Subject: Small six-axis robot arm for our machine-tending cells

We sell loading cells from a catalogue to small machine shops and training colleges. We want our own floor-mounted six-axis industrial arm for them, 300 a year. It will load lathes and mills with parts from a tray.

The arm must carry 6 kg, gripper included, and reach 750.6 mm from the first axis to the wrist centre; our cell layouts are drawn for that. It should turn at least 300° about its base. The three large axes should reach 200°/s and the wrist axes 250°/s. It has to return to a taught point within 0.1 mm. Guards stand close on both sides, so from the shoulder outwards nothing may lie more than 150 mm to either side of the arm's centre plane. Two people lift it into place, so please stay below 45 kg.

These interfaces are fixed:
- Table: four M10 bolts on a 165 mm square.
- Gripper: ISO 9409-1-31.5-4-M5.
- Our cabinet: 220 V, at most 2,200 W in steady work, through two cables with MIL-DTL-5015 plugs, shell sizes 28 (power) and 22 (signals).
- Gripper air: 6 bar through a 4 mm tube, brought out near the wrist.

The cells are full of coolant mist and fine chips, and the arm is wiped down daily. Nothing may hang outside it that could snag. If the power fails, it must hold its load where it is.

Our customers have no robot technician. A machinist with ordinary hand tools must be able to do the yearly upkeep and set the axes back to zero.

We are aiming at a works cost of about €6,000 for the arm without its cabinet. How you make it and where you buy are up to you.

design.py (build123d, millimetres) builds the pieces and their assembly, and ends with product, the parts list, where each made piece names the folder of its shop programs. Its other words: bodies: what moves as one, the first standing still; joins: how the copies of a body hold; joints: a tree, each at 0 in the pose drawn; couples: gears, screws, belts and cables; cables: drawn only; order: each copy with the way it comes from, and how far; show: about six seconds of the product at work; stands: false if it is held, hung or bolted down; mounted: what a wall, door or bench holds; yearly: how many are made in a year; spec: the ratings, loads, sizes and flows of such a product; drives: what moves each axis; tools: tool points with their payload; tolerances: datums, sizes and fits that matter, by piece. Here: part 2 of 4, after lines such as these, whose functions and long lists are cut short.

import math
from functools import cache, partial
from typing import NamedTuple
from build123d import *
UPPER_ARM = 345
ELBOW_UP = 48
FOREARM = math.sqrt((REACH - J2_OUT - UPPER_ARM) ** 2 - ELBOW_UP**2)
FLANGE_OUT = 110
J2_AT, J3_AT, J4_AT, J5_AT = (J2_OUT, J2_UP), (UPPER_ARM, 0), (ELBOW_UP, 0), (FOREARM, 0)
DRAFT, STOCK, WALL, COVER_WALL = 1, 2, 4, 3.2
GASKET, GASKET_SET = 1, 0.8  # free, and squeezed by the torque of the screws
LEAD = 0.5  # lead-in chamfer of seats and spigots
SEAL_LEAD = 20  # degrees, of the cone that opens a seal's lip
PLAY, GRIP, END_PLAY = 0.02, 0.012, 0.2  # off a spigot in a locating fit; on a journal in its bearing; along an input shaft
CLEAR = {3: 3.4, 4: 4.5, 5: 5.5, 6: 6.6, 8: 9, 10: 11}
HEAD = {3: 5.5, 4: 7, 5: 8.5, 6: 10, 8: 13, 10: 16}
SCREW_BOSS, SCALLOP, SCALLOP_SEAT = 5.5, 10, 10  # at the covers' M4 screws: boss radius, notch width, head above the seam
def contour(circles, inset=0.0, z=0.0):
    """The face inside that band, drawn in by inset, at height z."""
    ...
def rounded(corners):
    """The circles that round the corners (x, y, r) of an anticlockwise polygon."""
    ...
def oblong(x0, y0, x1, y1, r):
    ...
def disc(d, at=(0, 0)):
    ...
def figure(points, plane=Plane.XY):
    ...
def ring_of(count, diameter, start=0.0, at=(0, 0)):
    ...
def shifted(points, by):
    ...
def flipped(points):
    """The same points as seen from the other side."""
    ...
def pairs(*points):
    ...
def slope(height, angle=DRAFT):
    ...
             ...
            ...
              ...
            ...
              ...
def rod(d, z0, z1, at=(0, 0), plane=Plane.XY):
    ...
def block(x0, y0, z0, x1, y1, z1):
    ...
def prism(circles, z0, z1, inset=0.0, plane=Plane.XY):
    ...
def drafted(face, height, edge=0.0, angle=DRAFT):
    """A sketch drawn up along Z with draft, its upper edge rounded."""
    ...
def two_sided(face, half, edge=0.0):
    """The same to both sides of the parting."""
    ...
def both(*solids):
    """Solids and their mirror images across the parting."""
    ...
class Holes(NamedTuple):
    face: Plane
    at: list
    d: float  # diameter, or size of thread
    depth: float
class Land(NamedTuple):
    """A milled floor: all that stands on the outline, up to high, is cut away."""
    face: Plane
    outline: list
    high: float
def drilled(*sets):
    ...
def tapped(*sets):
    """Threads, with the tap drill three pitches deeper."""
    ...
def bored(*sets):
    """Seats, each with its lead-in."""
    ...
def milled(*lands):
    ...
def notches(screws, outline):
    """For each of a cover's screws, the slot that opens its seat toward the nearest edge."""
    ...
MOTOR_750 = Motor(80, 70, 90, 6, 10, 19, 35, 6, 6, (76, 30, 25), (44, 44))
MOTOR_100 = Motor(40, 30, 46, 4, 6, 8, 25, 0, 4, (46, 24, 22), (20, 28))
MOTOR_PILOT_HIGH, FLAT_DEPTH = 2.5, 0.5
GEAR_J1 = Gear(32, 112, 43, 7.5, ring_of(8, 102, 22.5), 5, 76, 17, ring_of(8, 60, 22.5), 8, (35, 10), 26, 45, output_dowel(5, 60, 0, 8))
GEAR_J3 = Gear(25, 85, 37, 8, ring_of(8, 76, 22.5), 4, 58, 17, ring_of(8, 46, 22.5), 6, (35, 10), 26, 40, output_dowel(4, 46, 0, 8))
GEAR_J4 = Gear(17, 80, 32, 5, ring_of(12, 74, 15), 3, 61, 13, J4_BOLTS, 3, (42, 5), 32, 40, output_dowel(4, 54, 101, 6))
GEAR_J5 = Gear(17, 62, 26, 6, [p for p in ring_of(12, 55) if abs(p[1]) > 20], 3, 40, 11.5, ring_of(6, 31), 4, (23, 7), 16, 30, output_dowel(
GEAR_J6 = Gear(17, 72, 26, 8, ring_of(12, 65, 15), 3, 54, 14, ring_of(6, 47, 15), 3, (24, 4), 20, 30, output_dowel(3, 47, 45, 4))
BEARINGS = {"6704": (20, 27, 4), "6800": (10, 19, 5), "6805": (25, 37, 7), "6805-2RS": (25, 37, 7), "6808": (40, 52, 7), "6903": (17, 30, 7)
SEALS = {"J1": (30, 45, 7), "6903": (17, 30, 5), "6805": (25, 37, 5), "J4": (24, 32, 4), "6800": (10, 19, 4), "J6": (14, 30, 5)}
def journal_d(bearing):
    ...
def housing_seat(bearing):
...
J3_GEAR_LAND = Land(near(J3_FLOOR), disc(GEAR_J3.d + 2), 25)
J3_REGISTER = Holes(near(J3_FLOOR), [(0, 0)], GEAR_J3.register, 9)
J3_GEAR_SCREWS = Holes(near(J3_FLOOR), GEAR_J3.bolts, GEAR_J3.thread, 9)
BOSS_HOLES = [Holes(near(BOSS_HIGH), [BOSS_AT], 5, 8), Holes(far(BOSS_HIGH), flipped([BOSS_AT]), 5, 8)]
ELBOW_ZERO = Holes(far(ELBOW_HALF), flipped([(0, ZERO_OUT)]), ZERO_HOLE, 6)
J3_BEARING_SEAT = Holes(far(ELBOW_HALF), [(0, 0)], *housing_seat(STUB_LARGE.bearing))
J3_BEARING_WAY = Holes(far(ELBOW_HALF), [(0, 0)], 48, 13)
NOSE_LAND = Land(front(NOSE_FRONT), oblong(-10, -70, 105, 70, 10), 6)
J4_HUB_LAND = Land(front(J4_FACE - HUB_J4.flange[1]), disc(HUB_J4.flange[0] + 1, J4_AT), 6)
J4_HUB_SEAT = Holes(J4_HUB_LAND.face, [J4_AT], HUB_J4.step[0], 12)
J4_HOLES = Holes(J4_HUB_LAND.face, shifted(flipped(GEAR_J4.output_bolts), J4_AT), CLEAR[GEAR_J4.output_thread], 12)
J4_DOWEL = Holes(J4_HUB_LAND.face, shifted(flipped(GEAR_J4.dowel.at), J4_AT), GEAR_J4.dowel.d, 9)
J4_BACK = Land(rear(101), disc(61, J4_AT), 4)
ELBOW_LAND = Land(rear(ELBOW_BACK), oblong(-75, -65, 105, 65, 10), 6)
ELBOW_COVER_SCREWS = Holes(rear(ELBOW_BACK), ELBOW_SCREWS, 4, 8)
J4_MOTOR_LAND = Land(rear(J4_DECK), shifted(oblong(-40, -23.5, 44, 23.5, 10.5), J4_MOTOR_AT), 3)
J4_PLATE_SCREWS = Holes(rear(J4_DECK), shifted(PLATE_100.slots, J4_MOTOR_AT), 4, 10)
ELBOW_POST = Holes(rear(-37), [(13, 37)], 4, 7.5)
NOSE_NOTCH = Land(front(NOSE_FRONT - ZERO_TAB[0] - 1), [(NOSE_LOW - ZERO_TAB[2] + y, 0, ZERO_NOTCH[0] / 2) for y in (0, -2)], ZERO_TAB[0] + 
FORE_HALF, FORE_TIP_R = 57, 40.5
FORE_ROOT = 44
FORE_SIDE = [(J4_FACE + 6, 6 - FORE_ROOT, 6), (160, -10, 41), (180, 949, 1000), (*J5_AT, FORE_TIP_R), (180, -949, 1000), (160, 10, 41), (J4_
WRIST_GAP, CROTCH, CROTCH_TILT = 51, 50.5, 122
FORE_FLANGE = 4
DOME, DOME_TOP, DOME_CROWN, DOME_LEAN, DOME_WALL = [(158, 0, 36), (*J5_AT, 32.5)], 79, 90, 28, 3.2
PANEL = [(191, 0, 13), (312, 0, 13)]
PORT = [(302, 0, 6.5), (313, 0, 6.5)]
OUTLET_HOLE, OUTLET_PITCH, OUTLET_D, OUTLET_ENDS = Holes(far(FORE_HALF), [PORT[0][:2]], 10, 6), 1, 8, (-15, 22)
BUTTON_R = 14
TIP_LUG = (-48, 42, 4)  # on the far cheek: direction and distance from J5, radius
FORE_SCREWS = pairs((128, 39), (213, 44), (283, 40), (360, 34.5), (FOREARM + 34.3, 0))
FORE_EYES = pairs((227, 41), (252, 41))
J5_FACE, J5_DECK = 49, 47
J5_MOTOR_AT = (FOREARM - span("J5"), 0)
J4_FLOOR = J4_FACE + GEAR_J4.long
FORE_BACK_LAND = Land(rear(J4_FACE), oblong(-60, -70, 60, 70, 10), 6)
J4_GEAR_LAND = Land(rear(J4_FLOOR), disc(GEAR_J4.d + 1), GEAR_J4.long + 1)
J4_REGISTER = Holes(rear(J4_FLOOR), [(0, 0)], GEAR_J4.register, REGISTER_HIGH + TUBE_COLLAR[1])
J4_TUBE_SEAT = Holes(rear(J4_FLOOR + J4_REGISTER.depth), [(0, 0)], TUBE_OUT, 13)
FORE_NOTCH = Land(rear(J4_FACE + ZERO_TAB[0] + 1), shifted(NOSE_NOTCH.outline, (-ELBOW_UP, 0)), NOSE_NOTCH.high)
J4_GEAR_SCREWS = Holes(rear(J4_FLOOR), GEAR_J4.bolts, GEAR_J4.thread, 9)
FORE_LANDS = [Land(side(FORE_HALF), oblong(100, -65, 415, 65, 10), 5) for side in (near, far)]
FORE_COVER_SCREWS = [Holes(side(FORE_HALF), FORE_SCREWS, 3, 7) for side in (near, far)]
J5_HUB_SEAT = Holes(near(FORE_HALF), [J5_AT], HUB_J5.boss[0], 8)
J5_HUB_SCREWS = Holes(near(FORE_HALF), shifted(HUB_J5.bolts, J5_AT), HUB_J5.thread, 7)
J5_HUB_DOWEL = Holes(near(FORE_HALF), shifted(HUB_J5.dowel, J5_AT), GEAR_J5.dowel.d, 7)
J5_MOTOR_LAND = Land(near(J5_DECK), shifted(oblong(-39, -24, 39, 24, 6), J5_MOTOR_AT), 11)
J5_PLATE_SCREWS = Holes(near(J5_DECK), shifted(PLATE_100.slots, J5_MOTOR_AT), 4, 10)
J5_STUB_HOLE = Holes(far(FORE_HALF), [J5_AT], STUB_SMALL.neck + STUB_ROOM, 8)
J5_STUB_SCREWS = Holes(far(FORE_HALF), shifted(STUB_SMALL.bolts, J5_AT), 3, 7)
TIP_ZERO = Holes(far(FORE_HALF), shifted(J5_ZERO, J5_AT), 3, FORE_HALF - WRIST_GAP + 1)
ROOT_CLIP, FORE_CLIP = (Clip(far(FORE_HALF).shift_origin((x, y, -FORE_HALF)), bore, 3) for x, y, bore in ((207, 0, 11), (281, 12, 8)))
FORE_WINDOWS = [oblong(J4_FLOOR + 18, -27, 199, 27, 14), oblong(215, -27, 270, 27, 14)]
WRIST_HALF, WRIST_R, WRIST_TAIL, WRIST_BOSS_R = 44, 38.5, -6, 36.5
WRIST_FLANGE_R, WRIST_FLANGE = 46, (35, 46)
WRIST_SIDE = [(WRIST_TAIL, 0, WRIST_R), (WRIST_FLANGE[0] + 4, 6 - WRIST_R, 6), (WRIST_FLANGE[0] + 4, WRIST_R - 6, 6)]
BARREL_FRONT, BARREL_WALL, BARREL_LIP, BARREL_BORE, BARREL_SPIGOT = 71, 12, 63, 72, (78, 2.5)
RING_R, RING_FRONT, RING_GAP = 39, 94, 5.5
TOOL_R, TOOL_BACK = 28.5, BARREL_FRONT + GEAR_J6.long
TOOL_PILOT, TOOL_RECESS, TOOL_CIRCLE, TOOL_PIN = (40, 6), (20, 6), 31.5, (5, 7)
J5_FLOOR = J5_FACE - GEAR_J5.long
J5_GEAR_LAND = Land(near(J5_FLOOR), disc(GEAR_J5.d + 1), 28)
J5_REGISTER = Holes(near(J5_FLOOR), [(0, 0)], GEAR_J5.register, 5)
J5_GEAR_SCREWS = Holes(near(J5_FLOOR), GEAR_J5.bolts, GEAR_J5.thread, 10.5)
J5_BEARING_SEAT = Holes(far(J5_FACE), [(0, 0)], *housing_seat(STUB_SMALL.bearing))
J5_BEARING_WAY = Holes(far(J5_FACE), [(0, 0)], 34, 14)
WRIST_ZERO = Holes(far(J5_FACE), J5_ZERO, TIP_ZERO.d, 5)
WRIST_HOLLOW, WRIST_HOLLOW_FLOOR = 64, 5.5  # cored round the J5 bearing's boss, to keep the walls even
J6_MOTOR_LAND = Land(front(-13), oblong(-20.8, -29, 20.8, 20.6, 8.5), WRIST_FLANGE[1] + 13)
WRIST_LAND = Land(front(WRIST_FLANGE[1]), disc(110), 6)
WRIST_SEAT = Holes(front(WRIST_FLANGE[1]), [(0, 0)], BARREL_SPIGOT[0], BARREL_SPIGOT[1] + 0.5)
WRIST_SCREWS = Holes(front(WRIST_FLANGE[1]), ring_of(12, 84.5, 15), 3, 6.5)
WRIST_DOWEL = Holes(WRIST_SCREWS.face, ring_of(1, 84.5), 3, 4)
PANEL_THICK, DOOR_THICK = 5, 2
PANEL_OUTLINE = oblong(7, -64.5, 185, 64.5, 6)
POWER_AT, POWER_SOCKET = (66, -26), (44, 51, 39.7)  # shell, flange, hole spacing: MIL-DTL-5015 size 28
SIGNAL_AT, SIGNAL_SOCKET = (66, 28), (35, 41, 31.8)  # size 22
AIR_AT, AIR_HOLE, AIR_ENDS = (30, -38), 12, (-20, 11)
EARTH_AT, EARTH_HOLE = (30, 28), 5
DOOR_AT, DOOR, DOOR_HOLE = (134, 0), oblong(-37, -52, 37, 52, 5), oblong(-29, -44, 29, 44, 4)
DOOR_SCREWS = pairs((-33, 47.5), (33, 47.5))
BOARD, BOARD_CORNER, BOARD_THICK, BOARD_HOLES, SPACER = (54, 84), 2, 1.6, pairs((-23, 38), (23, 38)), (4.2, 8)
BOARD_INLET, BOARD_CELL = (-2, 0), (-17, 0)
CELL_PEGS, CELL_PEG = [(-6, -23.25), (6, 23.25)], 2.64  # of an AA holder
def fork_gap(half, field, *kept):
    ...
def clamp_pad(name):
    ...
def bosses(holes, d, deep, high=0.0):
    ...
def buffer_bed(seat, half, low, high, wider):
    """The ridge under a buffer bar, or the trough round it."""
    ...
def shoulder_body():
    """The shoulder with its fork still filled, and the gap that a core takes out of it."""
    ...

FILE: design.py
@cache
def shoulder_room():
    over = CHEEK_SEAM + STOCK + 1
    with BuildPart() as bays:
        add(both(prism(CHEEK, CHEEK_FLOOR, over, WALL + 1.5)))
        add([rod(2 * SCREW_BOSS, -over, over, p) for p in SHOULDER_SCREWS], mode=Mode.SUBTRACT)
        add(rod(HUB_J2.flange[0] + 2, 0, J2_LAND + STOCK, J2_AT), mode=Mode.SUBTRACT)
        add(rod(STUB_LARGE.flange[0] + 2, -J2_LAND - STOCK, 0, J2_AT), mode=Mode.SUBTRACT)
        add(prism(J2_MOTOR_LAND.outline, 0, J2_DECK + STOCK, 3), mode=Mode.SUBTRACT)
        add([clamp_pad("shoulder"), *bosses(CHEEK_ZERO, ZERO_BOSS, 7)], mode=Mode.SUBTRACT)
    with BuildPart() as body:
        revolve(figure([(0, FLOOR_MIDDLE), (FLOOR_R[0], FLOOR_MIDDLE), (FLOOR_R[1], FLOOR_RIM), (RIM_R - 7, FLOOR_RIM), (RIM_R - 7, RIM_HIGH), (SKIRT_R - 3, SKIRT_HIGH - 4), (0, SKIRT_HIGH - 4)]), Axis.Y)
        add(prism(rounded(SADDLE), -CHEEK_IN, CHEEK_IN, WALL + 0.5) & block(-100, FLOOR_MIDDLE, -CHEEK_IN, 100, 400, CHEEK_IN))
        add(block(-RIM_R, RIM_LOW, WALL + 1 - CHEEK_SEAM, RIM_R, 400, CHEEK_SEAM - WALL - 1), mode=Mode.INTERSECT)
        add(both(prism(CHEEK, CHEEK_IN - 1, over, -0.5), block(-76, RIM_LOW, CHEEK_IN - 1, 66, 260, CHEEK_FLOOR + 0.5)), mode=Mode.SUBTRACT)
        add([prism(STOP_NOTCH.outline, 0, STOP_NOTCH.high, -WALL, STOP_NOTCH.face), *bosses(TAB_ZERO, 13, 30)], mode=Mode.SUBTRACT)
        add([block(x0, RIM_LOW, -WEB_HALF, x1, SKIRT_HIGH + 12, WEB_HALF) for x0, x1 in ((-RIM_R, WEB_ENDS[0]), (WEB_ENDS[1], RIM_R))], mode=Mode.SUBTRACT)
        add([buffer_bed(BUFFER_SEATS[0], CHEEK_IN, -WALL, 14, WALL + 1), *(b for screws in BUFFER_SCREWS for b in bosses(screws, 11, 13))], mode=Mode.SUBTRACT)
        add(rod(GEAR_J1.output + 2, J1_SEAT_UP + STOCK, FLOOR_MIDDLE + 1, plane=top(0)))
        add(prism(RIB_HOLLOW, WALL + 1 - RIB_HALF, RIB_HALF - WALL - 1))
    with BuildPart() as room:
        add([bays.part, body.part])
        add(both(prism(oblong(-60, FLOOR_RIM + 2, 50, 230, 3), CHEEK_FLOOR + 0.5, CHEEK_SEAM - WALL - 1)))
        add(prism(shifted(J2_MOTOR_ROOM, J2_MOTOR_AT), 0, CHEEK_SEAM - 10))
        add(prism(oblong(-54, 219, 48, 299, 14), 10 - CHEEK_SEAM, -WEB_HALF - 20))
        add(rod(HARNESS_HOLE.d + 0.6, FLOOR_RIM + 3, 262, flipped(HARNESS_HOLE.at)[0], top(0)))
        add(rod(J2_HUB_SEAT.d - 2 * STOCK - 1, CHEEK_IN - 1, CHEEK_SEAM, J2_AT))
        add(rod(J2_STUB_HOLE.d - 2 * STOCK - 1, -CHEEK_SEAM, 1 - CHEEK_IN, J2_AT))
        add(rod(HATCH_D, SADDLE_TOP - 10, SADDLE_TOP + 1, plane=top(0)))
        add(rod(J1_CENTRE.d - 2 * STOCK - 1, RIM_LOW - 8, J1_SEAT_UP + 4, plane=top(0)))
    return room.part


def make_shoulder():
    filled, gap = shoulder_body()
    with BuildPart() as shoulder:
        add(filled)
        add(gap, mode=Mode.SUBTRACT)
        add(shoulder_room(), mode=Mode.SUBTRACT)
        milled(RIM_SOLE, J1_BACK, STOP_NOTCH, *CHEEK_LANDS, J2_HUB_LAND, J2_MOTOR_LAND, J2_STUB_LAND)
        bored(J1_PILOT, J2_HUB_SEAT)
        drilled(J1_CENTRE, J1_HOLES, J1_DOWEL, HARNESS_HOLE, STOP_SEAT, STOP_RELIEF, STOP_VENT, TAB_ZERO, J2_HUB_DOWEL, J2_STUB_HOLE, CHEEK_ZERO)
        tapped(SHOULDER_POST, *CHEEK_SCREWS, J2_HUB_SCREWS, J2_PLATE_SCREWS, J2_STUB_SCREWS, *BUFFER_SCREWS, CLAMP_SCREWS["shoulder"])
    return shoulder.part


def scoops(deeper=0.0):
    """Hollows in the inner edges of the upper arm's cheeks, where the forearm folds in."""
    def scoop(y):
        out = Vector(0, y, -1).normalized()
        centre = Vector(SCOOP_AT, y * BAY_R, FORK_IN) + out * (SCOOP_R - SCOOP_DEEP)
        return rod(2 * (SCOOP_R + deeper), -13 - deeper, 13 + deeper, plane=Plane(centre, out, Vector(0, y, 1)))
    return both(scoop(1), scoop(-1))


def bay_flat(deeper=0.0):
    """It keeps the bay's wall clear of the rolled forearm's cover until the elbow is on its lower stop."""
    heading, out, half = BAY_FLAT
    return Pos(BAY_AT, 0) * Rot(0, 0, heading) * block(out - deeper, -half, -FORK_IN - deeper, BAY_R + WALL, half, FORK_IN + deeper)


def pad_blocks(x0, x1, z0, z1, across):
    """A block at each seat of a J3 stop pad, from inside the fork into the cheek."""
    return both(*(seat.location * block(x0, -across, z0, x1, across, z1) for seat in PAD_SEATS))


@cache
def arm_body():
    x, y, slant = NECK_FLAT
    with BuildPart() as neck:
        add(two_sided(contour(NECK), ROOT_HALF, ROOT_EDGE))
        for side in (1, -1):
            notch = Pos(x, side * y) * Rot(0, 0, -side * slant) * Pos(0, side * 5) * contour(oblong(-12, -5, 11, 5, 1.5))
            add(both(drafted(notch, ROOT_HALF + 1, angle=-DRAFT)), mode=Mode.SUBTRACT)
    with BuildPart() as filled:
        add([two_sided(contour(ARM_SIDE), ARM_SEAM + STOCK), neck.part])
    with BuildPart() as hollows:
        add(scoops())
        add(pad_blocks(-8, 5.5, -12, 0, J3_PAD[1] / 2 + 3), mode=Mode.SUBTRACT)
    with BuildPart() as gap:
        add(fork_gap(FORK_IN, oblong(BAY_AT + 5, -90, UPPER_ARM + 90, 90, 5), two_sided(contour([(BAY_AT - 20, 0, BAY_R + 3), (BAY_AT + 2, 0, BAY_R + 0.3)]), FORK_IN + 2)))
        add([hollows.part, bay_flat(), *pad_blocks(-12, 12, 0, 24, J3_PAD[1] / 2 + 1.5)])
    return filled.part, gap.part


@cache
def arm_room():
    over = ARM_SEAM + STOCK + 1
    with BuildPart() as bays:
        add(both(drafted(contour(ARM_SIDE, ARM_WALL + slope(ARM_FLOOR), ARM_FLOOR), over - ARM_FLOOR)))
        add(scoops(ARM_WALL), mode=Mode.SUBTRACT)
        add(prism([(BAY_AT + x, 0, BAY_R - WALL - 1) for x in (0, 2)], -ARM_FLOOR - 1, ARM_FLOOR + 1))
        add([rod(2 * SCREW_BOSS, -over, over, p) for p in ARM_SCREWS], mode=Mode.SUBTRACT)
        add(rod(HUB_J3.flange[0] + 3, 0, J3_LAND + STOCK, J3_AT), mode=Mode.SUBTRACT)
        add(rod(STUB_LARGE.flange[0] + 2, -J3_STUB_AT - STOCK, 0, J3_AT), mode=Mode.SUBTRACT)
        add(block(BAY_AT - 60, -60, J3_DECK - 8, BAY_AT - 33.5, 60, J3_DECK + STOCK), mode=Mode.SUBTRACT)
        add(block(BAY_AT + 34, -60, J3_DECK - 8, BAY_AT + 52, 60, J3_DECK + STOCK), mode=Mode.SUBTRACT)
        add([clamp_pad("bay"), clamp_pad("arm"), *bosses(CLAMP_SCREWS["couplings"], 13, 7), *bosses(FORK_ZERO, ZERO_BOSS, 7), *pad_blocks(-16, 16, -WALL - 1, 20, J3_PAD[1] / 2 + 6)], mode=Mode.SUBTRACT)
    with BuildPart() as neck:
        add(two_sided(contour(NECK, WALL + 0.1), ROOT_HALF - ARM_WALL))
        add([rod(2 * (ROOT_POCKET + WALL), J2_FLOOR - FLOOR_RING[1], ROOT_HALF) - rod(FLOOR_RING[0], -ROOT_HALF, J2_FLOOR - FLOOR_THICK)], mode=Mode.SUBTRACT)
        add([rod(J2_BEARING_SEAT.d + 12, -ROOT_HALF, 11 - ROOT_HALF), *bosses(ROOT_ZERO, ZERO_BOSS, 11)], mode=Mode.SUBTRACT)
        add([rod(60, -ROOT_HALF, ROOT_HALF, p) for p in pairs((NECK_FLAT[0] + 7, NECK_FLAT[1] + 23))], mode=Mode.SUBTRACT)
    with BuildPart() as room:
        add([bays.part, neck.part])
        add(bay_flat(ARM_WALL), mode=Mode.SUBTRACT)
        add(drafted(contour(disc(2 * ROOT_POCKET), z=J2_FLOOR + STOCK), ROOT_HALF - J2_FLOOR))
        add(rod(J2_REGISTER.d - 2 * STOCK - 1, -ROOT_HALF - 1, J2_FLOOR + 5))
        add(rod(J3_HUB_SEAT.d - 2 * STOCK - 1, FORK_IN - 1, ARM_SEAM, J3_AT))
        add(rod(J3_STUB_HOLE.d - 2 * STOCK - 1, -ARM_SEAM, 1 - FORK_IN, J3_AT))
    return room.part


def make_upper_arm():
    filled, gap = arm_body()
    with BuildPart() as arm:
        add(filled)
        add(gap, mode=Mode.SUBTRACT)
        add(arm_room(), mode=Mode.SUBTRACT)
        milled(*ARM_LANDS, J2_GEAR_LAND, J3_HUB_LAND, J3_MOTOR_LAND, J3_STUB_LAND)
        bored(J2_REGISTER, J2_BEARING_SEAT, J3_HUB_SEAT)
        drilled(J2_BEARING_WAY, ROOT_ZERO, J3_HUB_DOWEL, J3_STUB_HOLE, FORK_ZERO)
        tapped(J2_GEAR_SCREWS, *ARM_COVER_SCREWS, J3_HUB_SCREWS, J3_PLATE_SCREWS, J3_STUB_SCREWS, *(CLAMP_SCREWS[name] for name in ("bay", "couplings", "arm")))
    return arm.part


@cache
def elbow_skin():
    ends = (ELBOW_BACK - STOCK - 1, NOSE_FRONT + STOCK + 1)
    with BuildPart() as nose:
        add(two_sided(contour(oblong(NOSE_RAMP[0] - 20, NOSE_LOW + 0.3, 160, ELBOW_TOP - 0.3, 8)), NOSE_HALF, 4))
        ramp = [(NOSE_RAMP[0] - 5, ELBOW_HALF - 1.5), (NOSE_RAMP[1] + 5, NOSE_HALF + 1.5), (200, NOSE_HALF + 5)]
        extrude(figure(ramp + flipped(ramp), top(0)), amount=100, both=True, mode=Mode.INTERSECT)
    with BuildPart() as elbow:
        add(two_sided(contour(ELBOW_SIDE), ELBOW_HALF, 5))
        add([nose.part, two_sided(contour(CHIN), CHIN_HALF, 5)])
        add(two_sided(contour(oblong(NOSE_FRONT - ZERO_TAB[0], NOSE_LOW - ZERO_TAB[2], 130, 20, 2)), ZERO_TAB[1]))
        add(two_sided(figure([(ends[0], -100), (ends[1], -100), (ends[1], 120), (ends[0], 120)]), 70), mode=Mode.INTERSECT)
        add(both(drafted(contour(disc(2 * BOSS_R + 0.2, BOSS_AT), z=ELBOW_HALF - 1), BOSS_HIGH - ELBOW_HALF + 1, 1)))
    return elbow.part


@cache
def elbow_room():
    side, wall = ELBOW_HALF - WALL, J4_BACK.face.origin.X - STOCK
    with BuildPart() as room:
        with BuildPart():
            add(two_sided(contour(ELBOW_SIDE, WALL + 0.1), side, 2))
            add(prism(CHIN, WALL - CHIN_HALF, CHIN_HALF - WALL, WALL + 0.9))
            add(block(ELBOW_BACK - 8, -100, -60, NOSE_FRONT - 6, 120, 60), mode=Mode.INTERSECT)
        add(rod(J4_BACK.outline[0][2] * 2 + 4, wall, NOSE_FRONT, J4_AT, front(0)), mode=Mode.SUBTRACT)
        add(rod(GEAR_J3.d + 12, J3_FLOOR - 6, ELBOW_HALF), mode=Mode.SUBTRACT)
        add(rod(J3_BEARING_SEAT.d + 12, -ELBOW_HALF, 11 - ELBOW_HALF), mode=Mode.SUBTRACT)
        add(both(rod(2 * BOSS_R + 6, ELBOW_HALF - 7, ELBOW_HALF, BOSS_AT)) + bosses(ELBOW_ZERO, ZERO_BOSS, 11), mode=Mode.SUBTRACT)
        add(prism([(*ELBOW_POST.at[0], 5), (ELBOW_POST.at[0][0], ELBOW_HALF - 6, 5.5)], -13, 0, plane=ELBOW_POST.face), mode=Mode.SUBTRACT)
        add([rod(2 * SCREW_BOSS, -16, 10, p, ELBOW_LAND.face) for p in ELBOW_SCREWS], mode=Mode.SUBTRACT)
        with BuildPart(mode=Mode.SUBTRACT):
            add(block(J4_DECK - STOCK, ELBOW_LOW, -22, J4_DECK + DECK_THICK, J4_MOTOR_AT[0] + 34, J3_FLOOR - 5))
            add(rod(9, 0, 50, min(J4_HOLES.at), front(0)), mode=Mode.SUBTRACT)
            add(prism(shifted(J4_DECK_WINDOW, J4_MOTOR_AT), 0, 50, plane=front(0)), mode=Mode.SUBTRACT)
        add(prism(BELT_WINDOW, -WALL - 2, 1, plane=under(ELBOW_LOW)))
        add(rod(GEAR_J3.d - 2, J3_FLOOR + STOCK, ELBOW_HALF + 1))
        add(rod(J3_REGISTER.d - 2 * STOCK - 1, J3_FLOOR - 9, J3_FLOOR + 5))
        add(rod(J3_BEARING_WAY.d - 2 * STOCK - 1, -ELBOW_HALF - 1, 13 - ELBOW_HALF))
        add(rod(J4_HUB_SEAT.d - 2 * STOCK - 1, wall - 2, NOSE_FRONT + 8, J4_AT, front(0)))
    return room.part


def make_elbow_housing():
    with BuildPart() as elbow:
        add(elbow_skin())
        add(elbow_room(), mode=Mode.SUBTRACT)
        milled(J3_GEAR_LAND, NOSE_LAND, J4_HUB_LAND, J4_BACK, ELBOW_LAND, J4_MOTOR_LAND, NOSE_NOTCH)
        bored(J3_REGISTER, J3_BEARING_SEAT, J4_HUB_SEAT)
        drilled(J3_BEARING_WAY, ELBOW_ZERO, J4_HOLES, J4_DOWEL)
        tapped(J3_GEAR_SCREWS, *BOSS_HOLES, ELBOW_COVER_SCREWS, J4_PLATE_SCREWS, ELBOW_POST)
    return elbow.part


def wrist_sweep(wider=0.0):
    """What the wrist sweeps between the forearm's cheeks."""
    with BuildPart() as room:
        add(block(FOREARM - 50 - wider, -70, -WRIST_GAP - wider, FOREARM + 70, 70, WRIST_GAP + wider))
        for side in (1, -1):
            way = Plane((*J5_AT, 0), (0, 0, 1), Vector(1, 0).rotate(Axis.Z, side * CROTCH_TILT))
            add(prism(oblong(0.5 - WRIST_GAP, -CROTCH, WRIST_GAP - 0.5, CROTCH, 44), 12 - wider, 115, -wider, way))
    return room.part


@cache
def forearm_skin():
    with BuildPart() as filled:
        add(two_sided(contour(FORE_SIDE), FORE_HALF + STOCK))
        add(two_sided(contour(oblong(J4_FACE - STOCK - 1, 0.2 - FORE_ROOT, J4_FACE + 12, FORE_ROOT - 0.2, 3)), FORE_HALF + STOCK))
        add(two_sided(contour(oblong(J4_FACE - STOCK - 0.5, NOSE_LOW - ZERO_TAB[2] - ELBOW_UP, J4_FACE + ZERO_TAB[0], -30, 2)), ZERO_TAB[1]))
        add(drafted(contour(disc(2 * TIP_LUG[2] + 2, ring_of(1, 2 * TIP_LUG[1], TIP_LUG[0], J5_AT)[0])), FORE_HALF + STOCK).mirror(Plane.XY))
    return filled.part

@cache
def forearm_room():
    side, over = FORE_HALF - 5, FORE_HALF + STOCK + 1
    with BuildPart() as room:
        add(two_sided(contour(FORE_SIDE, WALL + 0.1), side))
        add(wrist_sweep(WALL), mode=Mode.SUBTRACT)
        add([rod(GEAR_J4.d + 1 + 2 * WALL, 0, J4_FLOOR + 7, plane=front(0)), rod(TUBE_OUT + 11, 0, J4_FACE - TUBE_ENDS[0], plane=front(0))], mode=Mode.SUBTRACT)
        add(rod(GEAR_J4.register + 8, 0, J4_FLOOR + 9, plane=front(0)), mode=Mode.SUBTRACT)
        add(both(*(rod(10, side - 7, over, p) for p in FORE_SCREWS)), mode=Mode.SUBTRACT)
        add(prism(shifted(oblong(-42, -27, 42, 27, 8), J5_MOTOR_AT), J5_DECK - 8, over), mode=Mode.SUBTRACT)
        add(prism(shifted(oblong(-37, -22, 37, 22, 4), J5_MOTOR_AT), J5_DECK + STOCK, over))
        add(prism(shifted(oblong(-23.5, -22, 23.5, 22, 3), J5_MOTOR_AT), 0, J5_DECK + 5))
        add([prism(window, -over, 0) for window in FORE_WINDOWS])
        add(rod(GEAR_J4.d - 3, J4_FACE - 8, J4_FLOOR - STOCK, plane=front(0)))
        add(rod(TUBE_OUT - 2 * STOCK, J4_FACE, J4_FACE - TUBE_ENDS[0] + 1, plane=front(0)))
        add(rod(J5_HUB_SEAT.d - 2 * STOCK - 1, WRIST_GAP - 1, over, J5_AT))
        add(rod(J5_STUB_HOLE.d - 2 * STOCK - 1, -over, 1 - WRIST_GAP, J5_AT))
    return room.part


def make_forearm():
    with BuildPart() as forearm:
        add(forearm_skin())
        add(wrist_sweep(), mode=Mode.SUBTRACT)
        add(forearm_room(), mode=Mode.SUBTRACT)
        milled(*FORE_LANDS, FORE_BACK_LAND, J4_GEAR_LAND, J5_MOTOR_LAND, FORE_NOTCH)
        bored(J4_REGISTER, J5_HUB_SEAT)
        drilled(J4_TUBE_SEAT, J5_HUB_DOWEL, J5_STUB_HOLE, TIP_ZERO, OUTLET_HOLE)
        tapped(J4_GEAR_SCREWS, *FORE_COVER_SCREWS, J5_HUB_SCREWS, J5_PLATE_SCREWS, J5_STUB_SCREWS, ROOT_CLIP.screw, FORE_CLIP.screw)
    return forearm.part


@cache
def wrist_skin():
    with BuildPart() as flange:
        add(rod(2 * WRIST_FLANGE_R, 0, 60, plane=front(0)))
        add(two_sided(figure([(WRIST_FLANGE[0] - 0.5, -60), (WRIST_FLANGE[1] + STOCK + 1, -60), (WRIST_FLANGE[1] + STOCK + 1, 60), (WRIST_FLANGE[0] - 0.5, 60)]), 55), mode=Mode.INTERSECT)
    with BuildPart() as wrist:
        add(two_sided(contour(WRIST_SIDE), WRIST_HALF, 1.5))
        add(rod(2 * WRIST_FLANGE_R + 6, -60, 60, plane=front(0)), mode=Mode.INTERSECT)
        add(flange.part)
        add(two_sided(contour(disc(2 * WRIST_BOSS_R + 1.5)), J5_FACE, 1))
    return wrist.part


@cache
def wrist_room():
    motor = MOTOR_100.frame / 2 - 1.5
    with BuildPart() as room:
        add(prism(WRIST_SIDE, WALL - WRIST_HALF, J5_FLOOR - 9, WALL + 0.5))
        add(rod(BARREL_SPIGOT[0], -60, 60, plane=front(0)), mode=Mode.INTERSECT)
        add(rod(WRIST_HOLLOW, WRIST_HOLLOW_FLOOR - J5_FACE, 0))
        add([rod(J5_BEARING_SEAT.d + 10, -J5_FACE, 11 - J5_FACE), *bosses(WRIST_ZERO, 10, 9)], mode=Mode.SUBTRACT)
        add(prism(rounded([(-29, -motor, 3), (60, -motor, 3), (60, motor, 3), (-29, motor, 3), (-37, 12, 3), (-37, -12, 3)]), -motor - 8, motor))
        add(rod(BARREL_BORE + 1, 20, 60, plane=front(0)) & block(0, -32, -40, 60, 32, -10))
        add(rod(GEAR_J5.d - 3, J5_FLOOR + STOCK, J5_FACE + 1))
        add(rod(J5_REGISTER.d - 2 * STOCK - 1, -J5_FACE - 1, J5_FLOOR + 5))
    return room.part


def make_wrist_body():
    with BuildPart() as wrist:
        add(wrist_skin())
        add(wrist_room(), mode=Mode.SUBTRACT)
        milled(WRIST_LAND, J5_GEAR_LAND, J6_MOTOR_LAND)
        bored(WRIST_SEAT, J5_REGISTER, J5_BEARING_SEAT)
        drilled(J5_BEARING_WAY, WRIST_ZERO, WRIST_DOWEL)
        tapped(WRIST_SCREWS, J5_GEAR_SCREWS)
    return wrist.part


# ---- Covers. Each lies where it sits on the +Z side of its link; its rim has stock toward the seam.
def crown(high, radius, through, heading):
    """A long roller that crowns a cover: its ridge lies at Z = high, through a point, in that direction."""
    return rod(2 * radius, -400, 400, plane=Plane((*through, high - radius), (0, 0, -1), Vector(1, 0).rotate(Axis.Z, heading)))


def lens(radius, z0, z1, foot, at=(0, 0)):
    """A shallow dome from radius at z0 to its top at z1, on a sloping foot."""
    arc = Edge.make_three_point_arc((-radius, 0, z0), (0, 0, z1), (radius, 0, z0)).trim(0.5, 1)
    rim = Wire([arc, *Wire.make_polygon([(radius, 0, z0), (radius + foot / 2, 0, z0 - foot), (0, 0, z0 - foot), (0, 0, z1)], close=False).edges()])
    return Solid.revolve(Face(rim), 360, Axis.Z).translate((*at, 0))


def teardrop(sizes, at, z0, inset=0.0):
    """The raised field round a joint's cap."""
    length, heading, radius, high = sizes

    def pointed(r, tip, z):
        cheek = Vector(r, 0).rotate(Axis.Z, 78)
        sides = [Edge.make_tangent_arc((cheek.X, s * cheek.Y), (cheek.Y, -s * cheek.X), (tip, s * 1.5)) for s in (1, -1)]
        ends = [Edge.make_three_point_arc((cheek.X, cheek.Y), (-r, 0), (cheek.X, -cheek.Y)), Edge.make_line((tip, 1.5), (tip, -1.5))]
        return Wire(sides + ends).rotate(Axis.Z, heading).translate((*at, z))

    return Solid.make_loft([pointed(radius + 5 - inset, length + 4 - 2 * inset, z0 - inset), pointed(radius - 4 - inset, length - 18 - 2 * inset, high - inset)], ruled=True)


def cap(sizes, at, z0):
    """The round cap over a joint: a dome of six fields, every other one raised, round a button."""
    radius, ring, button, high, turn = sizes
    with BuildPart() as fields:
        add(lens(radius - 1, z0 + 2.2, high - 0.4, 1.6))
        add(Solid.make_cone(ring - 4, ring + 4, 16, Plane((0, 0, high - 10))), mode=Mode.SUBTRACT)
        for start in (15, 135, 255):
            add(drafted(figure([(0, 0), *ring_of(6, 4 * radius, start)[:2]]).translate((0, 0, z0 - 2)), 12, angle=-3), mode=Mode.SUBTRACT)
    with BuildPart() as dome:
        add(lens(radius, z0 + 1, high - 1.7, 3).rotate(Axis.Z, 45))
        add(fields.part)
        add(lens(button, high - 1, high, 3).rotate(Axis.Z, 45))
    return dome.part.rotate(Axis.Z, turn - 15).translate((*at, 0))


def cover_bosses(screws, z0, high, d=SCALLOP + 6):
    return [Solid.make_cone(d / 2, d / 2 + slope(high, 2), high, Plane((*p, z0))) for p in screws]


def cover_cuts(seam, outline, screws):
    """The seam, the screws' notches and their holes."""
    seat = near(seam + SCALLOP_SEAT)
    box = contour(outline).bounding_box()
    land = Land(far(-seam - GASKET_SET), flipped(oblong(box.min.X - 20, box.min.Y - 20, box.max.X + 20, box.max.Y + 20, 10)), 5)
    return land, [Land(seat, slot, 32) for slot in notches(screws, outline)], Holes(seat, screws, CLEAR[4], SCALLOP_SEAT + 2)


@cache
def shoulder_cover_blank():
    """The cover filled, and as cast."""
    low, inset = CHEEK_SEAM + GASKET_SET - STOCK, slope(CHEEK_SEAM)

    def shell(wall):
        with BuildPart() as body:
            add(drafted(contour(CHEEK, inset + wall, low - bool(wall)), 40, angle=1.5))
            add(crown(SHOULDER_FACE - wall, SHOULDER_CROWN, J2_AT, SHOULDER_RIDGE), mode=Mode.INTERSECT)
            fillet(body.faces().sort_by(Axis.Z)[-1].edges(), SHOULDER_EDGE - 0.8 * wall)
            add(teardrop(SHOULDER_DROP, J2_AT, SHOULDER_FACE - 6, wall))
        return body.part

    with BuildPart() as room:
        add(shell(COVER_WALL))
        add(lens(SHOULDER_CAP[0] - 6, SHOULDER_DROP[3] - COVER_WALL + 0.5, SHOULDER_CAP[3] - COVER_WALL - 2, 2, J2_AT))
        add(cover_bosses(SHOULDER_SCREWS, low - 2, 40), mode=Mode.SUBTRACT)
    with BuildPart() as cover:
        add(shell(0))
        add(cap(SHOULDER_CAP, J2_AT, SHOULDER_DROP[3]))
        filled = cover.part
        add(room.part, mode=Mode.SUBTRACT)
    return filled, cover.part


def finished_cover(blank, land, seats, holes):
    with BuildPart() as cover:
        add(blank)
        milled(land, *seats)
        drilled(holes)
    return cover.part


@cache
def make_shoulder_cover():
    return finished_cover(shoulder_cover_blank()[1], *cover_cuts(CHEEK_SEAM, CHEEK, SHOULDER_SCREWS))


def make_far_shoulder_cover():
    """Mirrored in Y, so that it fits the -Z side when turned over."""
    with BuildPart() as cover:
        add(make_shoulder_cover().mirror(Plane.XZ))
    return cover.part


@cache
def arm_cover_blank():
    low, inset = ARM_SEAM + GASKET_SET - STOCK, slope(ARM_SEAM)

    def shell(wall):
        with BuildPart() as body:
            add(drafted(contour(ARM_SIDE, inset + wall, low - bool(wall)), ARM_EDGE - low + bool(wall) - 0.45 * wall, angle=1.5))
            add(drafted(body.faces().sort_by(Axis.Z)[-1], ARM_FACE - ARM_EDGE + 1, angle=ARM_BEVEL))
            add(crown(ARM_FACE - wall, ARM_CROWN, J3_AT, 0), mode=Mode.INTERSECT)
            add(teardrop(ARM_DROP, J3_AT, ARM_FACE - 7, wall))
        return body.part

    with BuildPart() as room:
        add(shell(COVER_WALL))
        add(lens(ARM_CAP[0] - 6, ARM_DROP[3] - COVER_WALL + 0.5, ARM_CAP[3] - COVER_WALL - 2, 2, J3_AT))
        add(cover_bosses(ARM_SCREWS, low - 2, 40), mode=Mode.SUBTRACT)
    with BuildPart() as cover:
        add(shell(0))
        add(cap(ARM_CAP, J3_AT, ARM_DROP[3]))
        filled = cover.part
        add(room.part, mode=Mode.SUBTRACT)
    return filled, cover.part


def make_upper_arm_cover():
    return finished_cover(arm_cover_blank()[1], *cover_cuts(ARM_SEAM, ARM_SIDE, ARM_SCREWS))


FORE_COVER_SEAM = Land(far(-FORE_HALF - GASKET_SET), oblong(90, -70, 425, 70, 10), 5)
FORE_COVER_HOLES = Holes(near(FORE_HALF + FORE_FLANGE), FORE_SCREWS, CLEAR[3], FORE_FLANGE + 1)
FORE_COVER_SEATS = [Land(FORE_COVER_HOLES.face, disc(6, p), 6) for p in FORE_SCREWS]
FORE_COVER_EYES = Holes(near(FORE_HALF + GASKET_SET + FORE_FLANGE), FORE_EYES, 4, FORE_FLANGE + 2)
FORE_COVER_PORT = Land(near(DOME_TOP - 7), PORT, 12)


@cache
def forearm_cover_blank():
    low, flange = FORE_HALF + GASKET_SET - STOCK, FORE_HALF + GASKET_SET + FORE_FLANGE

    def dome(wall):
        with BuildPart() as body:
            add(drafted(contour(DOME, 1.1 * wall + 1, flange), 20, angle=DOME_LEAN))
            add(crown(DOME_TOP - wall, DOME_CROWN, (0, 0), 0), mode=Mode.INTERSECT)
            fillet(body.faces().sort_by(Axis.Z)[-1].edges(), 5 - wall)
        return body.part

    with BuildPart() as cover:
        add(drafted(contour(FORE_SIDE, slope(FORE_HALF) - 0.1, low), flange - low, 1.2, 2))
        add(dome(0))
        add(drafted(contour(PANEL, -1, DOME_TOP - 2), 2.8, angle=30))
        add(lens(BUTTON_R, DOME_TOP + 0.3, DOME_TOP + 2, 2.5, J5_AT))
        filled = cover.part
        add(dome(DOME_WALL), mode=Mode.SUBTRACT)
        add(drafted(contour(DOME, 1.1 * DOME_WALL + 1 - slope(flange - low + 1, 10), low - 1), flange - low + 1, angle=10), mode=Mode.SUBTRACT)
    return filled, cover.part


def make_forearm_cover():
    with BuildPart() as cover:
        add(forearm_cover_blank()[1])
        milled(FORE_COVER_SEAM, FORE_COVER_PORT, *FORE_COVER_SEATS)
        drilled(FORE_COVER_HOLES)
        tapped(FORE_COVER_EYES)
    return cover.part


@cache
def elbow_cover_blank():
    """Z = 0 lies on the elbow's rear face, and X points up."""
    low = GASKET_SET - STOCK

    def shell(wall):
        profile = rounded([(-100, -30, 8), (ELBOW_TOP + 1, -30, 8), (ELBOW_TOP - 1, ELBOW_COVER_HIGH + 1, ELBOW_COVER_R), (-100, ELBOW_COVER_HIGH + 1, 8)])
        with BuildPart() as body:
            add(drafted(contour(ELBOW_MOUTH, wall, low - bool(wall)), ELBOW_COVER_HIGH - low + bool(wall) - wall, 5.5 - wall, 1.5))
            add(prism(profile, -60, 60, wall, under(0)), mode=Mode.INTERSECT)
        return body.part

    with BuildPart() as room:
        add(shell(COVER_WALL))
        add(cover_bosses(ELBOW_SCREWS, low - 2, 50), mode=Mode.SUBTRACT)
    with BuildPart() as cover:
        add(shell(0))
        filled = cover.part
        add(room.part, mode=Mode.SUBTRACT)
    return filled, cover.part


def make_elbow_cover():
    return finished_cover(elbow_cover_blank()[1], *cover_cuts(0, ELBOW_MOUTH, ELBOW_SCREWS))


# ---- Turned pieces but for the wrist's. A profile runs in (r, z); a third number chamfers that corner.
def broken(profile):
    points = []
    for before, (r, z, *edge), after in zip(profile[-1:] + profile[:-1], profile, profile[1:] + profile[:1]):
        here = Vector(r, z)
        points += [tuple(here + (Vector(*p[:2]) - here).normalized() * edge[0])[:2] for p in (before, after)] if any(edge) else [(r, z)]
    return points


def turn(profile):
    revolve(figure(broken(profile), Plane.XZ), Axis.Z)


def counterbored(holes, sunk):
    drilled(holes)
    if sunk:
        drilled(head_room(holes, sunk))


def head_room(holes, sunk):
    thread = next(m for m, d in CLEAR.items() if d == holes.d)
    return holes._replace(d=HEAD[thread] + (1 if thread > 4 else 0.5), depth=sunk)


def hub_profile(hub):
    """The outside from the spigot to the nose, and the bore back."""
    (spigot, deep), (boss, rise), (flange, thick), (_, seat, _) = hub.gear.seat, hub.boss, hub.flange, BEARINGS[hub.bearing]
    nose, tip, lip, floor = (spigot - PLAY) / 2, LEAD - deep, seat / 2 - LIP_HIGH, hub.long - SEALS[hub.bearing][2]
    outside = [(nose, tip, LEAD), (nose, 0)]
    outside += [((boss - PLAY) / 2, 0, LEAD), ((boss - PLAY) / 2, rise)] if rise else []
    outside += [(flange / 2, rise, 0.3), (flange / 2, rise + thick, 0.3)]
    if hub.step:
        r, end = (hub.step[0] - PLAY) / 2, thick + hub.step[1]
        outside += [(r, thick), (r, end, 1), (nose, end), (nose, hub.long, LEAD)]
    elif hub.long > rise + thick:
        outside += [(nose, rise + thick), (nose, hub.long, LEAD)]
    return outside, [(seat / 2, hub.long, LEAD), (seat / 2, floor), (lip, floor), (lip, floor - LIP), (seat / 2, floor - LIP), (seat / 2, tip, LEAD)]


def hub_holes(hub):
    face = near(hub.boss[1] + hub.flange[1])
    return Holes(face, hub.gear.output_bolts, CLEAR[hub.gear.output_thread], face.origin.Z + 1), Holes(face, hub.bolts, CLEAR[hub.thread or 3], hub.flange[1] + 1)


def hub_dowels(hub):
    output, cheek = hub_holes(hub)
    return [holes._replace(at=at, d=hub.gear.dowel.d) for holes, at in ((output, hub.gear.dowel.at), (cheek, hub.dowel)) if at]


def make_hub(hub):
    output, cheek = hub_holes(hub)
    with BuildPart() as part:
        turn(sum(hub_profile(hub), []))
        counterbored(output, hub.sunk)
        drilled(*hub_dowels(hub))
        if hub.bolts:
            drilled(cheek._replace(depth=hub.flange[1]))
    return part.part


def bearing_places(hub):
    return END_PLAY - hub.gear.seat[1], hub.long - SEALS[hub.bearing][2] - LIP - BEARINGS[hub.bearing][2]


def shaft_profile(shaft):
    wide, (first, second) = BEARINGS[shaft.hub.bearing][2], bearing_places(shaft.hub)
    seat, journal, collar = (shaft.end - PLAY) / 2, journal_d(shaft.hub.bearing) / 2, shaft.collar / 2
    middle = [(journal, first + wide), (collar, first + wide, 0.3), (collar, second, 0.3), (journal, second)]
    if not shaft.thread:
        track = (SEALS["J4"][0] - PLAY) / 2
        outside = [(track - slope(HOLLOW_LEAD, SEAL_LEAD), HOLLOW_END), (track, HOLLOW_END + HOLLOW_LEAD), (track, shaft.wave[0]), (seat, shaft.wave[0] + LEAD), (seat, first), (journal, first + LEAD), *middle, (journal, second + wide), (seat, second + wide + LEAD), (seat, shaft.pulley[1], LEAD)]
        return outside, [(HOLLOW_BORE / 2, shaft.pulley[1], 0.3), (HOLLOW_BORE / 2, HOLLOW_END, 0.3)]
    start = shaft.wave[0] + 0.3
    return [(seat, start, LEAD), (seat, shaft.wave[1]), (journal, shaft.wave[1], 0.3), *middle, (journal, shaft.pulley[0], 0.3), (seat, shaft.pulley[0]), (seat, shaft.pulley[1], LEAD)], [(0, shaft.pulley[1]), (0, start)]


def wave_flat(seat):
    return min(12, seat[1] - seat[0] - 1)


def shaft_seats(shaft):
    """Keyseats to DIN 6885 on the shafts of J2 and J3, flats on the others; they face +X (coordinates Y, Z)."""
    if shaft.end == PULLEY_28_14.bore:
        middles = (sum(shaft.wave) / 2 + 0.2, sum(shaft.pulley) / 2 - 0.3)
        return [Land(front(shaft.end / 2 - KEY_SUNK), [(0, z + s * (KEY_LONG - KEY) / 2, KEY / 2) for s in (-1, 1)], 5) for z in middles]
    return [Land(front(shaft.end / 2 - FLAT_DEPTH), oblong(-9, z0, 9, z1, 2), 3) for z0, z1 in ((shaft.wave[0] - 2, shaft.wave[0] + wave_flat(shaft.wave) + 0.5), (shaft.pulley[0] + 1.5, shaft.pulley[1] + 2))]


def shaft_thread(shaft):
    return Holes(far(-shaft.wave[0] - 0.3), [(0, 0)], shaft.thread, 10)


def make_input_shaft(shaft):
    with BuildPart() as part:
        turn(sum(shaft_profile(shaft), []))
        milled(*shaft_seats(shaft))
        if shaft.thread:
            tapped(shaft_thread(shaft))
    return part.part


def stub_profile(stub):
    journal, (flange, thick), bore = (BEARINGS[stub.bearing][0] - PLAY) / 2, stub.flange, stub.bore / 2
    shoulder = BEARINGS[stub.bearing][2] + STUB_FLOAT - stub.long
    return [(journal, -stub.long, LEAD), (journal, shoulder), (stub.neck / 2, shoulder, 0.3), (stub.neck / 2, 0), (flange / 2, 0, 0.3), (flange / 2, thick, 0.3)], [(bore, thick, 1.5), (bore, -stub.long, 1)]


def stub_holes(stub):
    return Holes(near(stub.flange[1]), stub.bolts, CLEAR[stub.thread], stub.flange[1])


def make_stub(stub):
    with BuildPart() as part:
        turn(sum(stub_profile(stub), []))
        drilled(stub_holes(stub))
    return part.part


def pulley_profile(pulley):
    r, high = pulley_r(pulley), pulley.flange + pulley.wide
    outside, bore = [(r + 2.2, 0, 0.2), (r + 2.2, pulley.flange, 0.2), (r, pulley.flange), (r, high, 0.3)], pulley.bore / 2
    if not pulley.steady:
        return outside, [(bore, high, 0.3), (bore, 0, 0.3)]
    (seat, wide), end = housing_seat(pulley.steady), high + NOSE_LONG
    return outside + [(NOSE_D / 2, high), (NOSE_D / 2, end, 0.3)], [(seat / 2, end, LEAD), (seat / 2, end - wide), (bore, end - wide), (bore, 0, 0.3)]


def key_top(bore, key):
    return bore / 2 + 0.4 * key


def pulley_grooves(pulley):
    """Each groove as two circles, its root and its wider mouth."""
    root, mouth = pulley_r(pulley) - GROOVE_DEEP + GROOVE / 2, pulley_r(pulley) + 4
    wide = GROOVE / 2 + slope(mouth - root, GROOVE_FLARE)
    return [[(*a, GROOVE / 2), (*b, wide)] for a, b in zip(ring_of(pulley.teeth, 2 * root), ring_of(pulley.teeth, 2 * mouth))]


def set_screw_holes(pulley):
    """One on the key or the flat, and one square to it."""
    r = pulley_r(pulley)
    return [Holes(Plane(Rot(0, 0, turn) * front(r).location), [(0, pulley.flange + pulley.wide / 2)], pulley.set_screw[0], r - pulley.bore / 2 + 1) for turn in (0, 90)]


def make_pulley(pulley):
    with BuildPart() as part:
        turn(sum(pulley_profile(pulley), []))
        add([prism(groove, pulley.flange, 30) for groove in pulley_grooves(pulley)], mode=Mode.SUBTRACT)
        if pulley.key:
            add(block(0, -pulley.key / 2 - PLAY, -1, key_top(pulley.bore, pulley.key) + 0.3, pulley.key / 2 + PLAY, 30), mode=Mode.SUBTRACT)
        drilled(*set_screw_holes(pulley))
    return part.part


def cable_tube_profile():
    """It keeps the harness off the J4 input shaft. One end is bonded in the forearm; the other runs in the pulley's bearing."""
    floor = -GEAR_J4.long - J4_REGISTER.depth
    r, rim, collar = (TUBE_OUT - PLAY) / 2, TUBE_COLLAR[0] / 2, floor + TUBE_COLLAR[1] - END_PLAY
    return [(r, TUBE_ENDS[0], 0.3), (r, floor), (rim, floor, 0.3), (rim, collar), (r, collar), (r, TUBE_ENDS[1], 0.3)], [(TUBE_BORE / 2, TUBE_ENDS[1], 0.5), (TUBE_BORE / 2, TUBE_ENDS[0], 0.5)]


def make_cable_tube():
    with BuildPart() as tube:
        turn(sum(cable_tube_profile(), []))
    return tube.part


def stop_pin_profile():
    """Z = 0 lies on the bracket's underside. The neck bends evenly along its taper; the pin is then driven out and renewed."""
    shank, neck, nose, tip = (STOP_SHANK[0] + 3 * PLAY) / 2, STOP_NECK[0] / 2, STOP_NOSE[0] / 2, STOP_NECK[1] + STOP_NOSE[1]
    outside = [(shank, -STOP_SHANK[1], 1), (shank, 0), (neck, 4), (nose, STOP_NECK[1]), (nose, tip, LEAD)]
    return outside, [(0, tip), (0, -STOP_SHANK[1])]


def make_stop_pin():
    with BuildPart() as pin:
        turn(sum(stop_pin_profile(), []))
    return pin.part


def motor_bolts(motor):
    return ring_of(4, motor.circle, 45)


def adapter_profile():
    """Z = 0 lies on the tower."""
    (spigot, deep), r = ADAPTER_SPIGOT, ADAPTER_D / 2
    outside = [((spigot - ADAPTER_PLAY) / 2, -deep, LEAD), ((spigot - ADAPTER_PLAY) / 2, 0), (r, 0, LEAD), (r, ADAPTER_RIM, LEAD), (GEAR_J1.d / 2, ADAPTER_RIM), (GEAR_J1.d / 2, ADAPTER_THICK, LEAD)]
    floor, seal = MOTOR_PILOT_HIGH + 0.5 - deep, GEAR_J1.register / 2
    lip = [(seal, floor + LIP), (seal - LIP_HIGH, floor + LIP), (seal - LIP_HIGH, floor)]
    return outside, [(seal, ADAPTER_THICK, LEAD), *lip, (MOTOR_750.pilot / 2, floor), (MOTOR_750.pilot / 2, -deep, LEAD)]


ADAPTER_HOLES = Holes(near(ADAPTER_RIM), TOWER_SCREWS.at, CLEAR[TOWER_SCREWS.d], ADAPTER_RIM)
ADAPTER_DOWEL = ADAPTER_HOLES._replace(at=TOWER_DOWEL.at, d=TOWER_DOWEL.d)
ADAPTER_GEAR_SCREWS = Holes(near(ADAPTER_THICK), GEAR_J1.bolts, GEAR_J1.thread, 11)
ADAPTER_MOTOR_SCREWS = Holes(far(ADAPTER_SPIGOT[1]), motor_bolts(MOTOR_750), MOTOR_750.thread, 12)
ADAPTER_GROOVE, ADAPTER_GROOVE_WIDE = Land(near(ADAPTER_THICK - 10), disc(81), 10), 12  # saves weight


def make_j1_adapter():
    with BuildPart() as adapter:
        turn(sum(adapter_profile(), []))
        with BuildSketch(ADAPTER_GROOVE.face):
            add(contour(ADAPTER_GROOVE.outline))
            add(contour(ADAPTER_GROOVE.outline, ADAPTER_GROOVE_WIDE), mode=Mode.SUBTRACT)
        extrude(amount=ADAPTER_GROOVE.high, mode=Mode.SUBTRACT)
        drilled(ADAPTER_HOLES, ADAPTER_DOWEL)
        tapped(ADAPTER_GEAR_SCREWS, ADAPTER_MOTOR_SCREWS)
    return adapter.part


# The wrist's turned pieces take Z from the wrist's X.
def barrel_profile():
    back, (spigot, deep), floor = WRIST_FLANGE[1], BARREL_SPIGOT, BARREL_FRONT - BARREL_WALL
    outside = [((spigot - PLAY) / 2, back - deep, LEAD), ((spigot - PLAY) / 2, back), (WRIST_FLANGE_R, back, LEAD), (WRIST_FLANGE_R, BARREL_FRONT, LEAD)]
    seal = GEAR_J6.register / 2
    lip = [(seal, BARREL_LIP), (seal - LIP_HIGH, BARREL_LIP), (seal - LIP_HIGH, BARREL_LIP - LIP), (seal, BARREL_LIP - LIP)]
    return outside, [(seal, BARREL_FRONT, LEAD), *lip, (seal, floor, LEAD), (BARREL_BORE / 2, floor), (BARREL_BORE / 2, back - deep, LEAD)]


BARREL_HOLES = Holes(near(BARREL_FRONT), WRIST_SCREWS.at, CLEAR[3], BARREL_FRONT - WRIST_FLANGE[1])
BARREL_GEAR_SCREWS = Holes(near(BARREL_FRONT), GEAR_J6.bolts, GEAR_J6.thread, 8.5)
BARREL_MOTOR_SCREWS = Holes(far(BARREL_WALL - BARREL_FRONT), motor_bolts(MOTOR_100), MOTOR_100.thread, 7.5)
BARREL_POST = Holes(BARREL_MOTOR_SCREWS.face, ring_of(1, 60, 120), 4, 7.5)
BARREL_DOWEL = WRIST_DOWEL._replace(face=far(-WRIST_FLANGE[1]), depth=5)
PRY_WIDE, PRY_HIGH, PRY_DEEP, PRY_TURN = 8, 2, 3, -120  # two notches in the seam take a blade that lifts the barrel off
PRY_NOTCHES = [Land(far(-WRIST_FLANGE[1] - PRY_HIGH), [(*p, PRY_WIDE / 2) for p in ends], PRY_HIGH) for ends in zip(*(ring_of(2, 2 * (WRIST_FLANGE_R - PRY_DEEP) + k * PRY_WIDE, PRY_TURN) for k in (1, 2)))]


def make_wrist_barrel():
    with BuildPart() as barrel:
        turn(sum(barrel_profile(), []))
        milled(*PRY_NOTCHES)
        drilled(BARREL_HOLES, BARREL_DOWEL)
        tapped(BARREL_GEAR_SCREWS, BARREL_MOTOR_SCREWS, BARREL_POST)
    return barrel.part


def front_ring_profile():
    back, seat, bore = BARREL_FRONT + RING_GAP, TOOL_BACK - GEAR_J6.setback, GEAR_J6.d / 2 + 0.2
    return [(RING_R, back, LEAD), (RING_R, RING_FRONT, LEAD)], [(GEAR_J6.output / 2 + 0.5, RING_FRONT), (GEAR_J6.output / 2 + 0.5, seat), (bore, seat), (bore, back, LEAD)]


RING_HOLES = Holes(near(RING_FRONT), GEAR_J6.bolts, CLEAR[3], RING_FRONT - TOOL_BACK + GEAR_J6.setback)
ZERO_TURN, ZERO_MARK = 30, (1.5, 0.5)  # J6: a groove in the front ring lines up with a notch in the tool flange


def zero_mark(face, *radii):
    return Land(face, [(*ring_of(1, 2 * r, ZERO_TURN)[0], ZERO_MARK[0] / 2) for r in radii], 4)


RING_MARK = zero_mark(near(RING_FRONT - ZERO_MARK[1]), RING_R - 7, GEAR_J6.output / 2 - 1)


def make_front_ring():
    with BuildPart() as ring:
        turn(sum(front_ring_profile(), []))
        drilled(RING_HOLES)
        milled(RING_MARK)
    return ring.part


def tool_flange_profile():
    spigot, back = (GEAR_J6.seat[0] - PLAY) / 2, TOOL_BACK - GEAR_J6.seat[1] + 1
    pilot, shoulder, recess, floor = (TOOL_PILOT[0] - PLAY) / 2, FLANGE_OUT - TOOL_PILOT[1], TOOL_RECESS[0] / 2, FLANGE_OUT - TOOL_RECESS[1]
    outside = [(spigot, back, LEAD), (spigot, TOOL_BACK), (TOOL_R, TOOL_BACK, LEAD), (TOOL_R, shoulder, LEAD), (pilot, shoulder), (pilot, FLANGE_OUT, 0.3)]
    return outside, [(recess, FLANGE_OUT, LEAD), (recess, floor), (0, floor), (0, back)]


TOOL_HOLES = Holes(near(FLANGE_OUT - TOOL_PILOT[1]), GEAR_J6.output_bolts, CLEAR[3], FLANGE_OUT - TOOL_PILOT[1] - TOOL_BACK)
TOOL_SUNK = 3.2
TOOL_DOWEL = TOOL_HOLES._replace(at=GEAR_J6.dowel.at, d=GEAR_J6.dowel.d)
TOOL_MARK = zero_mark(TOOL_HOLES.face.offset(-3), TOOL_R - 0.3, TOOL_R + 1)
TOOL_SCREWS = Holes(near(FLANGE_OUT), ring_of(4, TOOL_CIRCLE, 45), 5, FLANGE_OUT - TOOL_BACK + 2)
TOOL_PIN_HOLE = Holes(near(FLANGE_OUT), ring_of(1, TOOL_CIRCLE), *TOOL_PIN)


def make_tool_flange():
    with BuildPart() as flange:
        turn(sum(tool_flange_profile(), []))
        counterbored(TOOL_HOLES, TOOL_SUNK)
        drilled(TOOL_SCREWS, TOOL_PIN_HOLE, TOOL_DOWEL)
        milled(TOOL_MARK)
    return flange.part


# ---- Sheet pieces
def flat(outline, thick, cutouts=(), *holes):
    with BuildPart() as sheet:
        extrude(contour(outline), amount=thick, dir=(0, 0, 1))
        if cutouts:
            add([prism(cut, -1, thick + 1) for cut in cutouts], mode=Mode.SUBTRACT)
        if holes:
            drilled(*holes)
    return sheet.part


def plate_cutouts(plate):
    (u, v), r = plate.along, CLEAR[4] / 2
    return [disc(plate.motor.pilot + 0.3)] + [[(x + s * u * SLOT_TRAVEL, y + s * v * SLOT_TRAVEL, r) for s in (-1, 1)] for x, y in plate.slots]


def plate_threads(plate):
    return Holes(near(plate.thick), motor_bolts(plate.motor), plate.motor.thread, plate.thick)


def make_motor_plate(plate):
    return flat(plate.outline, plate.thick, plate_cutouts(plate), plate_threads(plate))


BOTTOM_CUTOUTS = [disc(CLEAR[4], p) for p in BOTTOM_SCREWS.at]


def make_bottom_plate():
    return flat(disc(BOTTOM_D), BOTTOM_THICK, BOTTOM_CUTOUTS)


def socket_bolts(socket, at=(0, 0)):
    return ring_of(4, socket[2] * math.sqrt(2), 45, at)


PANEL_CUTOUTS = [disc(POWER_SOCKET[0] + 0.6, POWER_AT), disc(SIGNAL_SOCKET[0] + 0.6, SIGNAL_AT), disc(AIR_HOLE + 0.4, AIR_AT), shifted(DOOR_HOLE, DOOR_AT), *(disc(CLEAR[4], p) for p in PANEL_SCREWS.at)]
PANEL_THREADS = Holes(near(PANEL_THICK), socket_bolts(POWER_SOCKET, POWER_AT) + socket_bolts(SIGNAL_SOCKET, SIGNAL_AT) + shifted(DOOR_SCREWS, DOOR_AT), 3, PANEL_THICK)
PANEL_EARTH = Holes(near(PANEL_THICK), [EARTH_AT], EARTH_HOLE, PANEL_THICK)
DOOR_CUTOUTS = [disc(CLEAR[3], p) for p in DOOR_SCREWS]
DOOR_SPACER_HOLES = Holes(near(DOOR_THICK), BOARD_HOLES, SPACER[0], DOOR_THICK)


def make_connector_plate():
    return flat(PANEL_OUTLINE, PANEL_THICK, PANEL_CUTOUTS, PANEL_THREADS, PANEL_EARTH)


def make_battery_door():
    return flat(DOOR, DOOR_THICK, DOOR_CUTOUTS, DOOR_SPACER_HOLES)


def make_encoder_board():
    return flat(oblong(-BOARD[0] / 2, -BOARD[1] / 2, BOARD[0] / 2, BOARD[1] / 2, BOARD_CORNER), BOARD_THICK, [disc(3.2, p) for p in BOARD_HOLES] + [disc(CELL_PEG, p) for p in shifted(CELL_PEGS, BOARD_CELL)])

def make_harness_clamp():
    """A saddle; the harness runs along X."""
    t, r, leg, toe = CLAMP_THICK, CLAMP_BEND, CLAMP_IN / 2, CLAMP_IN / 2 + CLAMP_THICK + CLAMP_FOOT
    with BuildPart() as clamp:
        with BuildSketch(front(0)) as hat:
            with BuildLine():
                FilletPolyline((toe, 0), (leg, 0), (leg, CLAMP_HIGH), (-leg, CLAMP_HIGH), (-leg, 0), (-toe, 0), radius=(r + t, r, r, r + t))
                FilletPolyline((toe, t), (leg + t, t), (leg + t, CLAMP_HIGH + t), (-leg - t, CLAMP_HIGH + t), (-leg - t, t), (-toe, t), radius=(r, r + t, r + t, r))
                Line((toe, 0), (toe, t))
                Line((-toe, 0), (-toe, t))
            make_face()
        extrude(amount=CLAMP_WIDE / 2, both=True)
        drilled(Holes(near(t), CLAMP_HOLES, CLEAR[4], t))
    return clamp.part


def coupling_cutout(side):
    """The opening in the bracket, about its own middle."""
    if not side:
        return disc(AIR_HOLE + 0.4)
    wide, high = COUPLINGS[COUPLING_KINDS[side]]
    return oblong(-wide / 2 - 0.1, -high / 2 - 0.1, wide / 2 + 0.1, high / 2 + 0.1, 0.3)


def make_coupling_bracket():
    """An angle of the clamps' sheet; its leg stands across the harness."""
    t, r = CLAMP_THICK, CLAMP_BEND
    with BuildPart() as bracket:
        with BuildSketch(under(0)):
            with BuildLine():
                outer = FilletPolyline((BRACKET_TOE, 0), (BRACKET_FACE, 0), (BRACKET_FACE, BRACKET_HIGH), radius=r + t)
                inner = FilletPolyline((BRACKET_TOE, t), (BRACKET_FACE + t, t), (BRACKET_FACE + t, BRACKET_HIGH), radius=r)
                Line(outer @ 0, inner @ 0)
                Line(outer @ 1, inner @ 1)
            make_face()
        extrude(amount=BRACKET_HALF, both=True)
        fillet(bracket.edges().filter_by(Axis.X).group_by(Axis.Z)[-1] + bracket.edges().filter_by(Axis.Z).group_by(Axis.X)[-1], BRACKET_CORNER)
        add([prism(shifted(coupling_cutout(side), at), -1, t + 1, plane=front(BRACKET_FACE)) for (_, side), at in COUPLING_AT.items()], mode=Mode.SUBTRACT)
        drilled(Holes(near(t), CLAMP_HOLES, CLEAR[4], t))
    return bracket.part
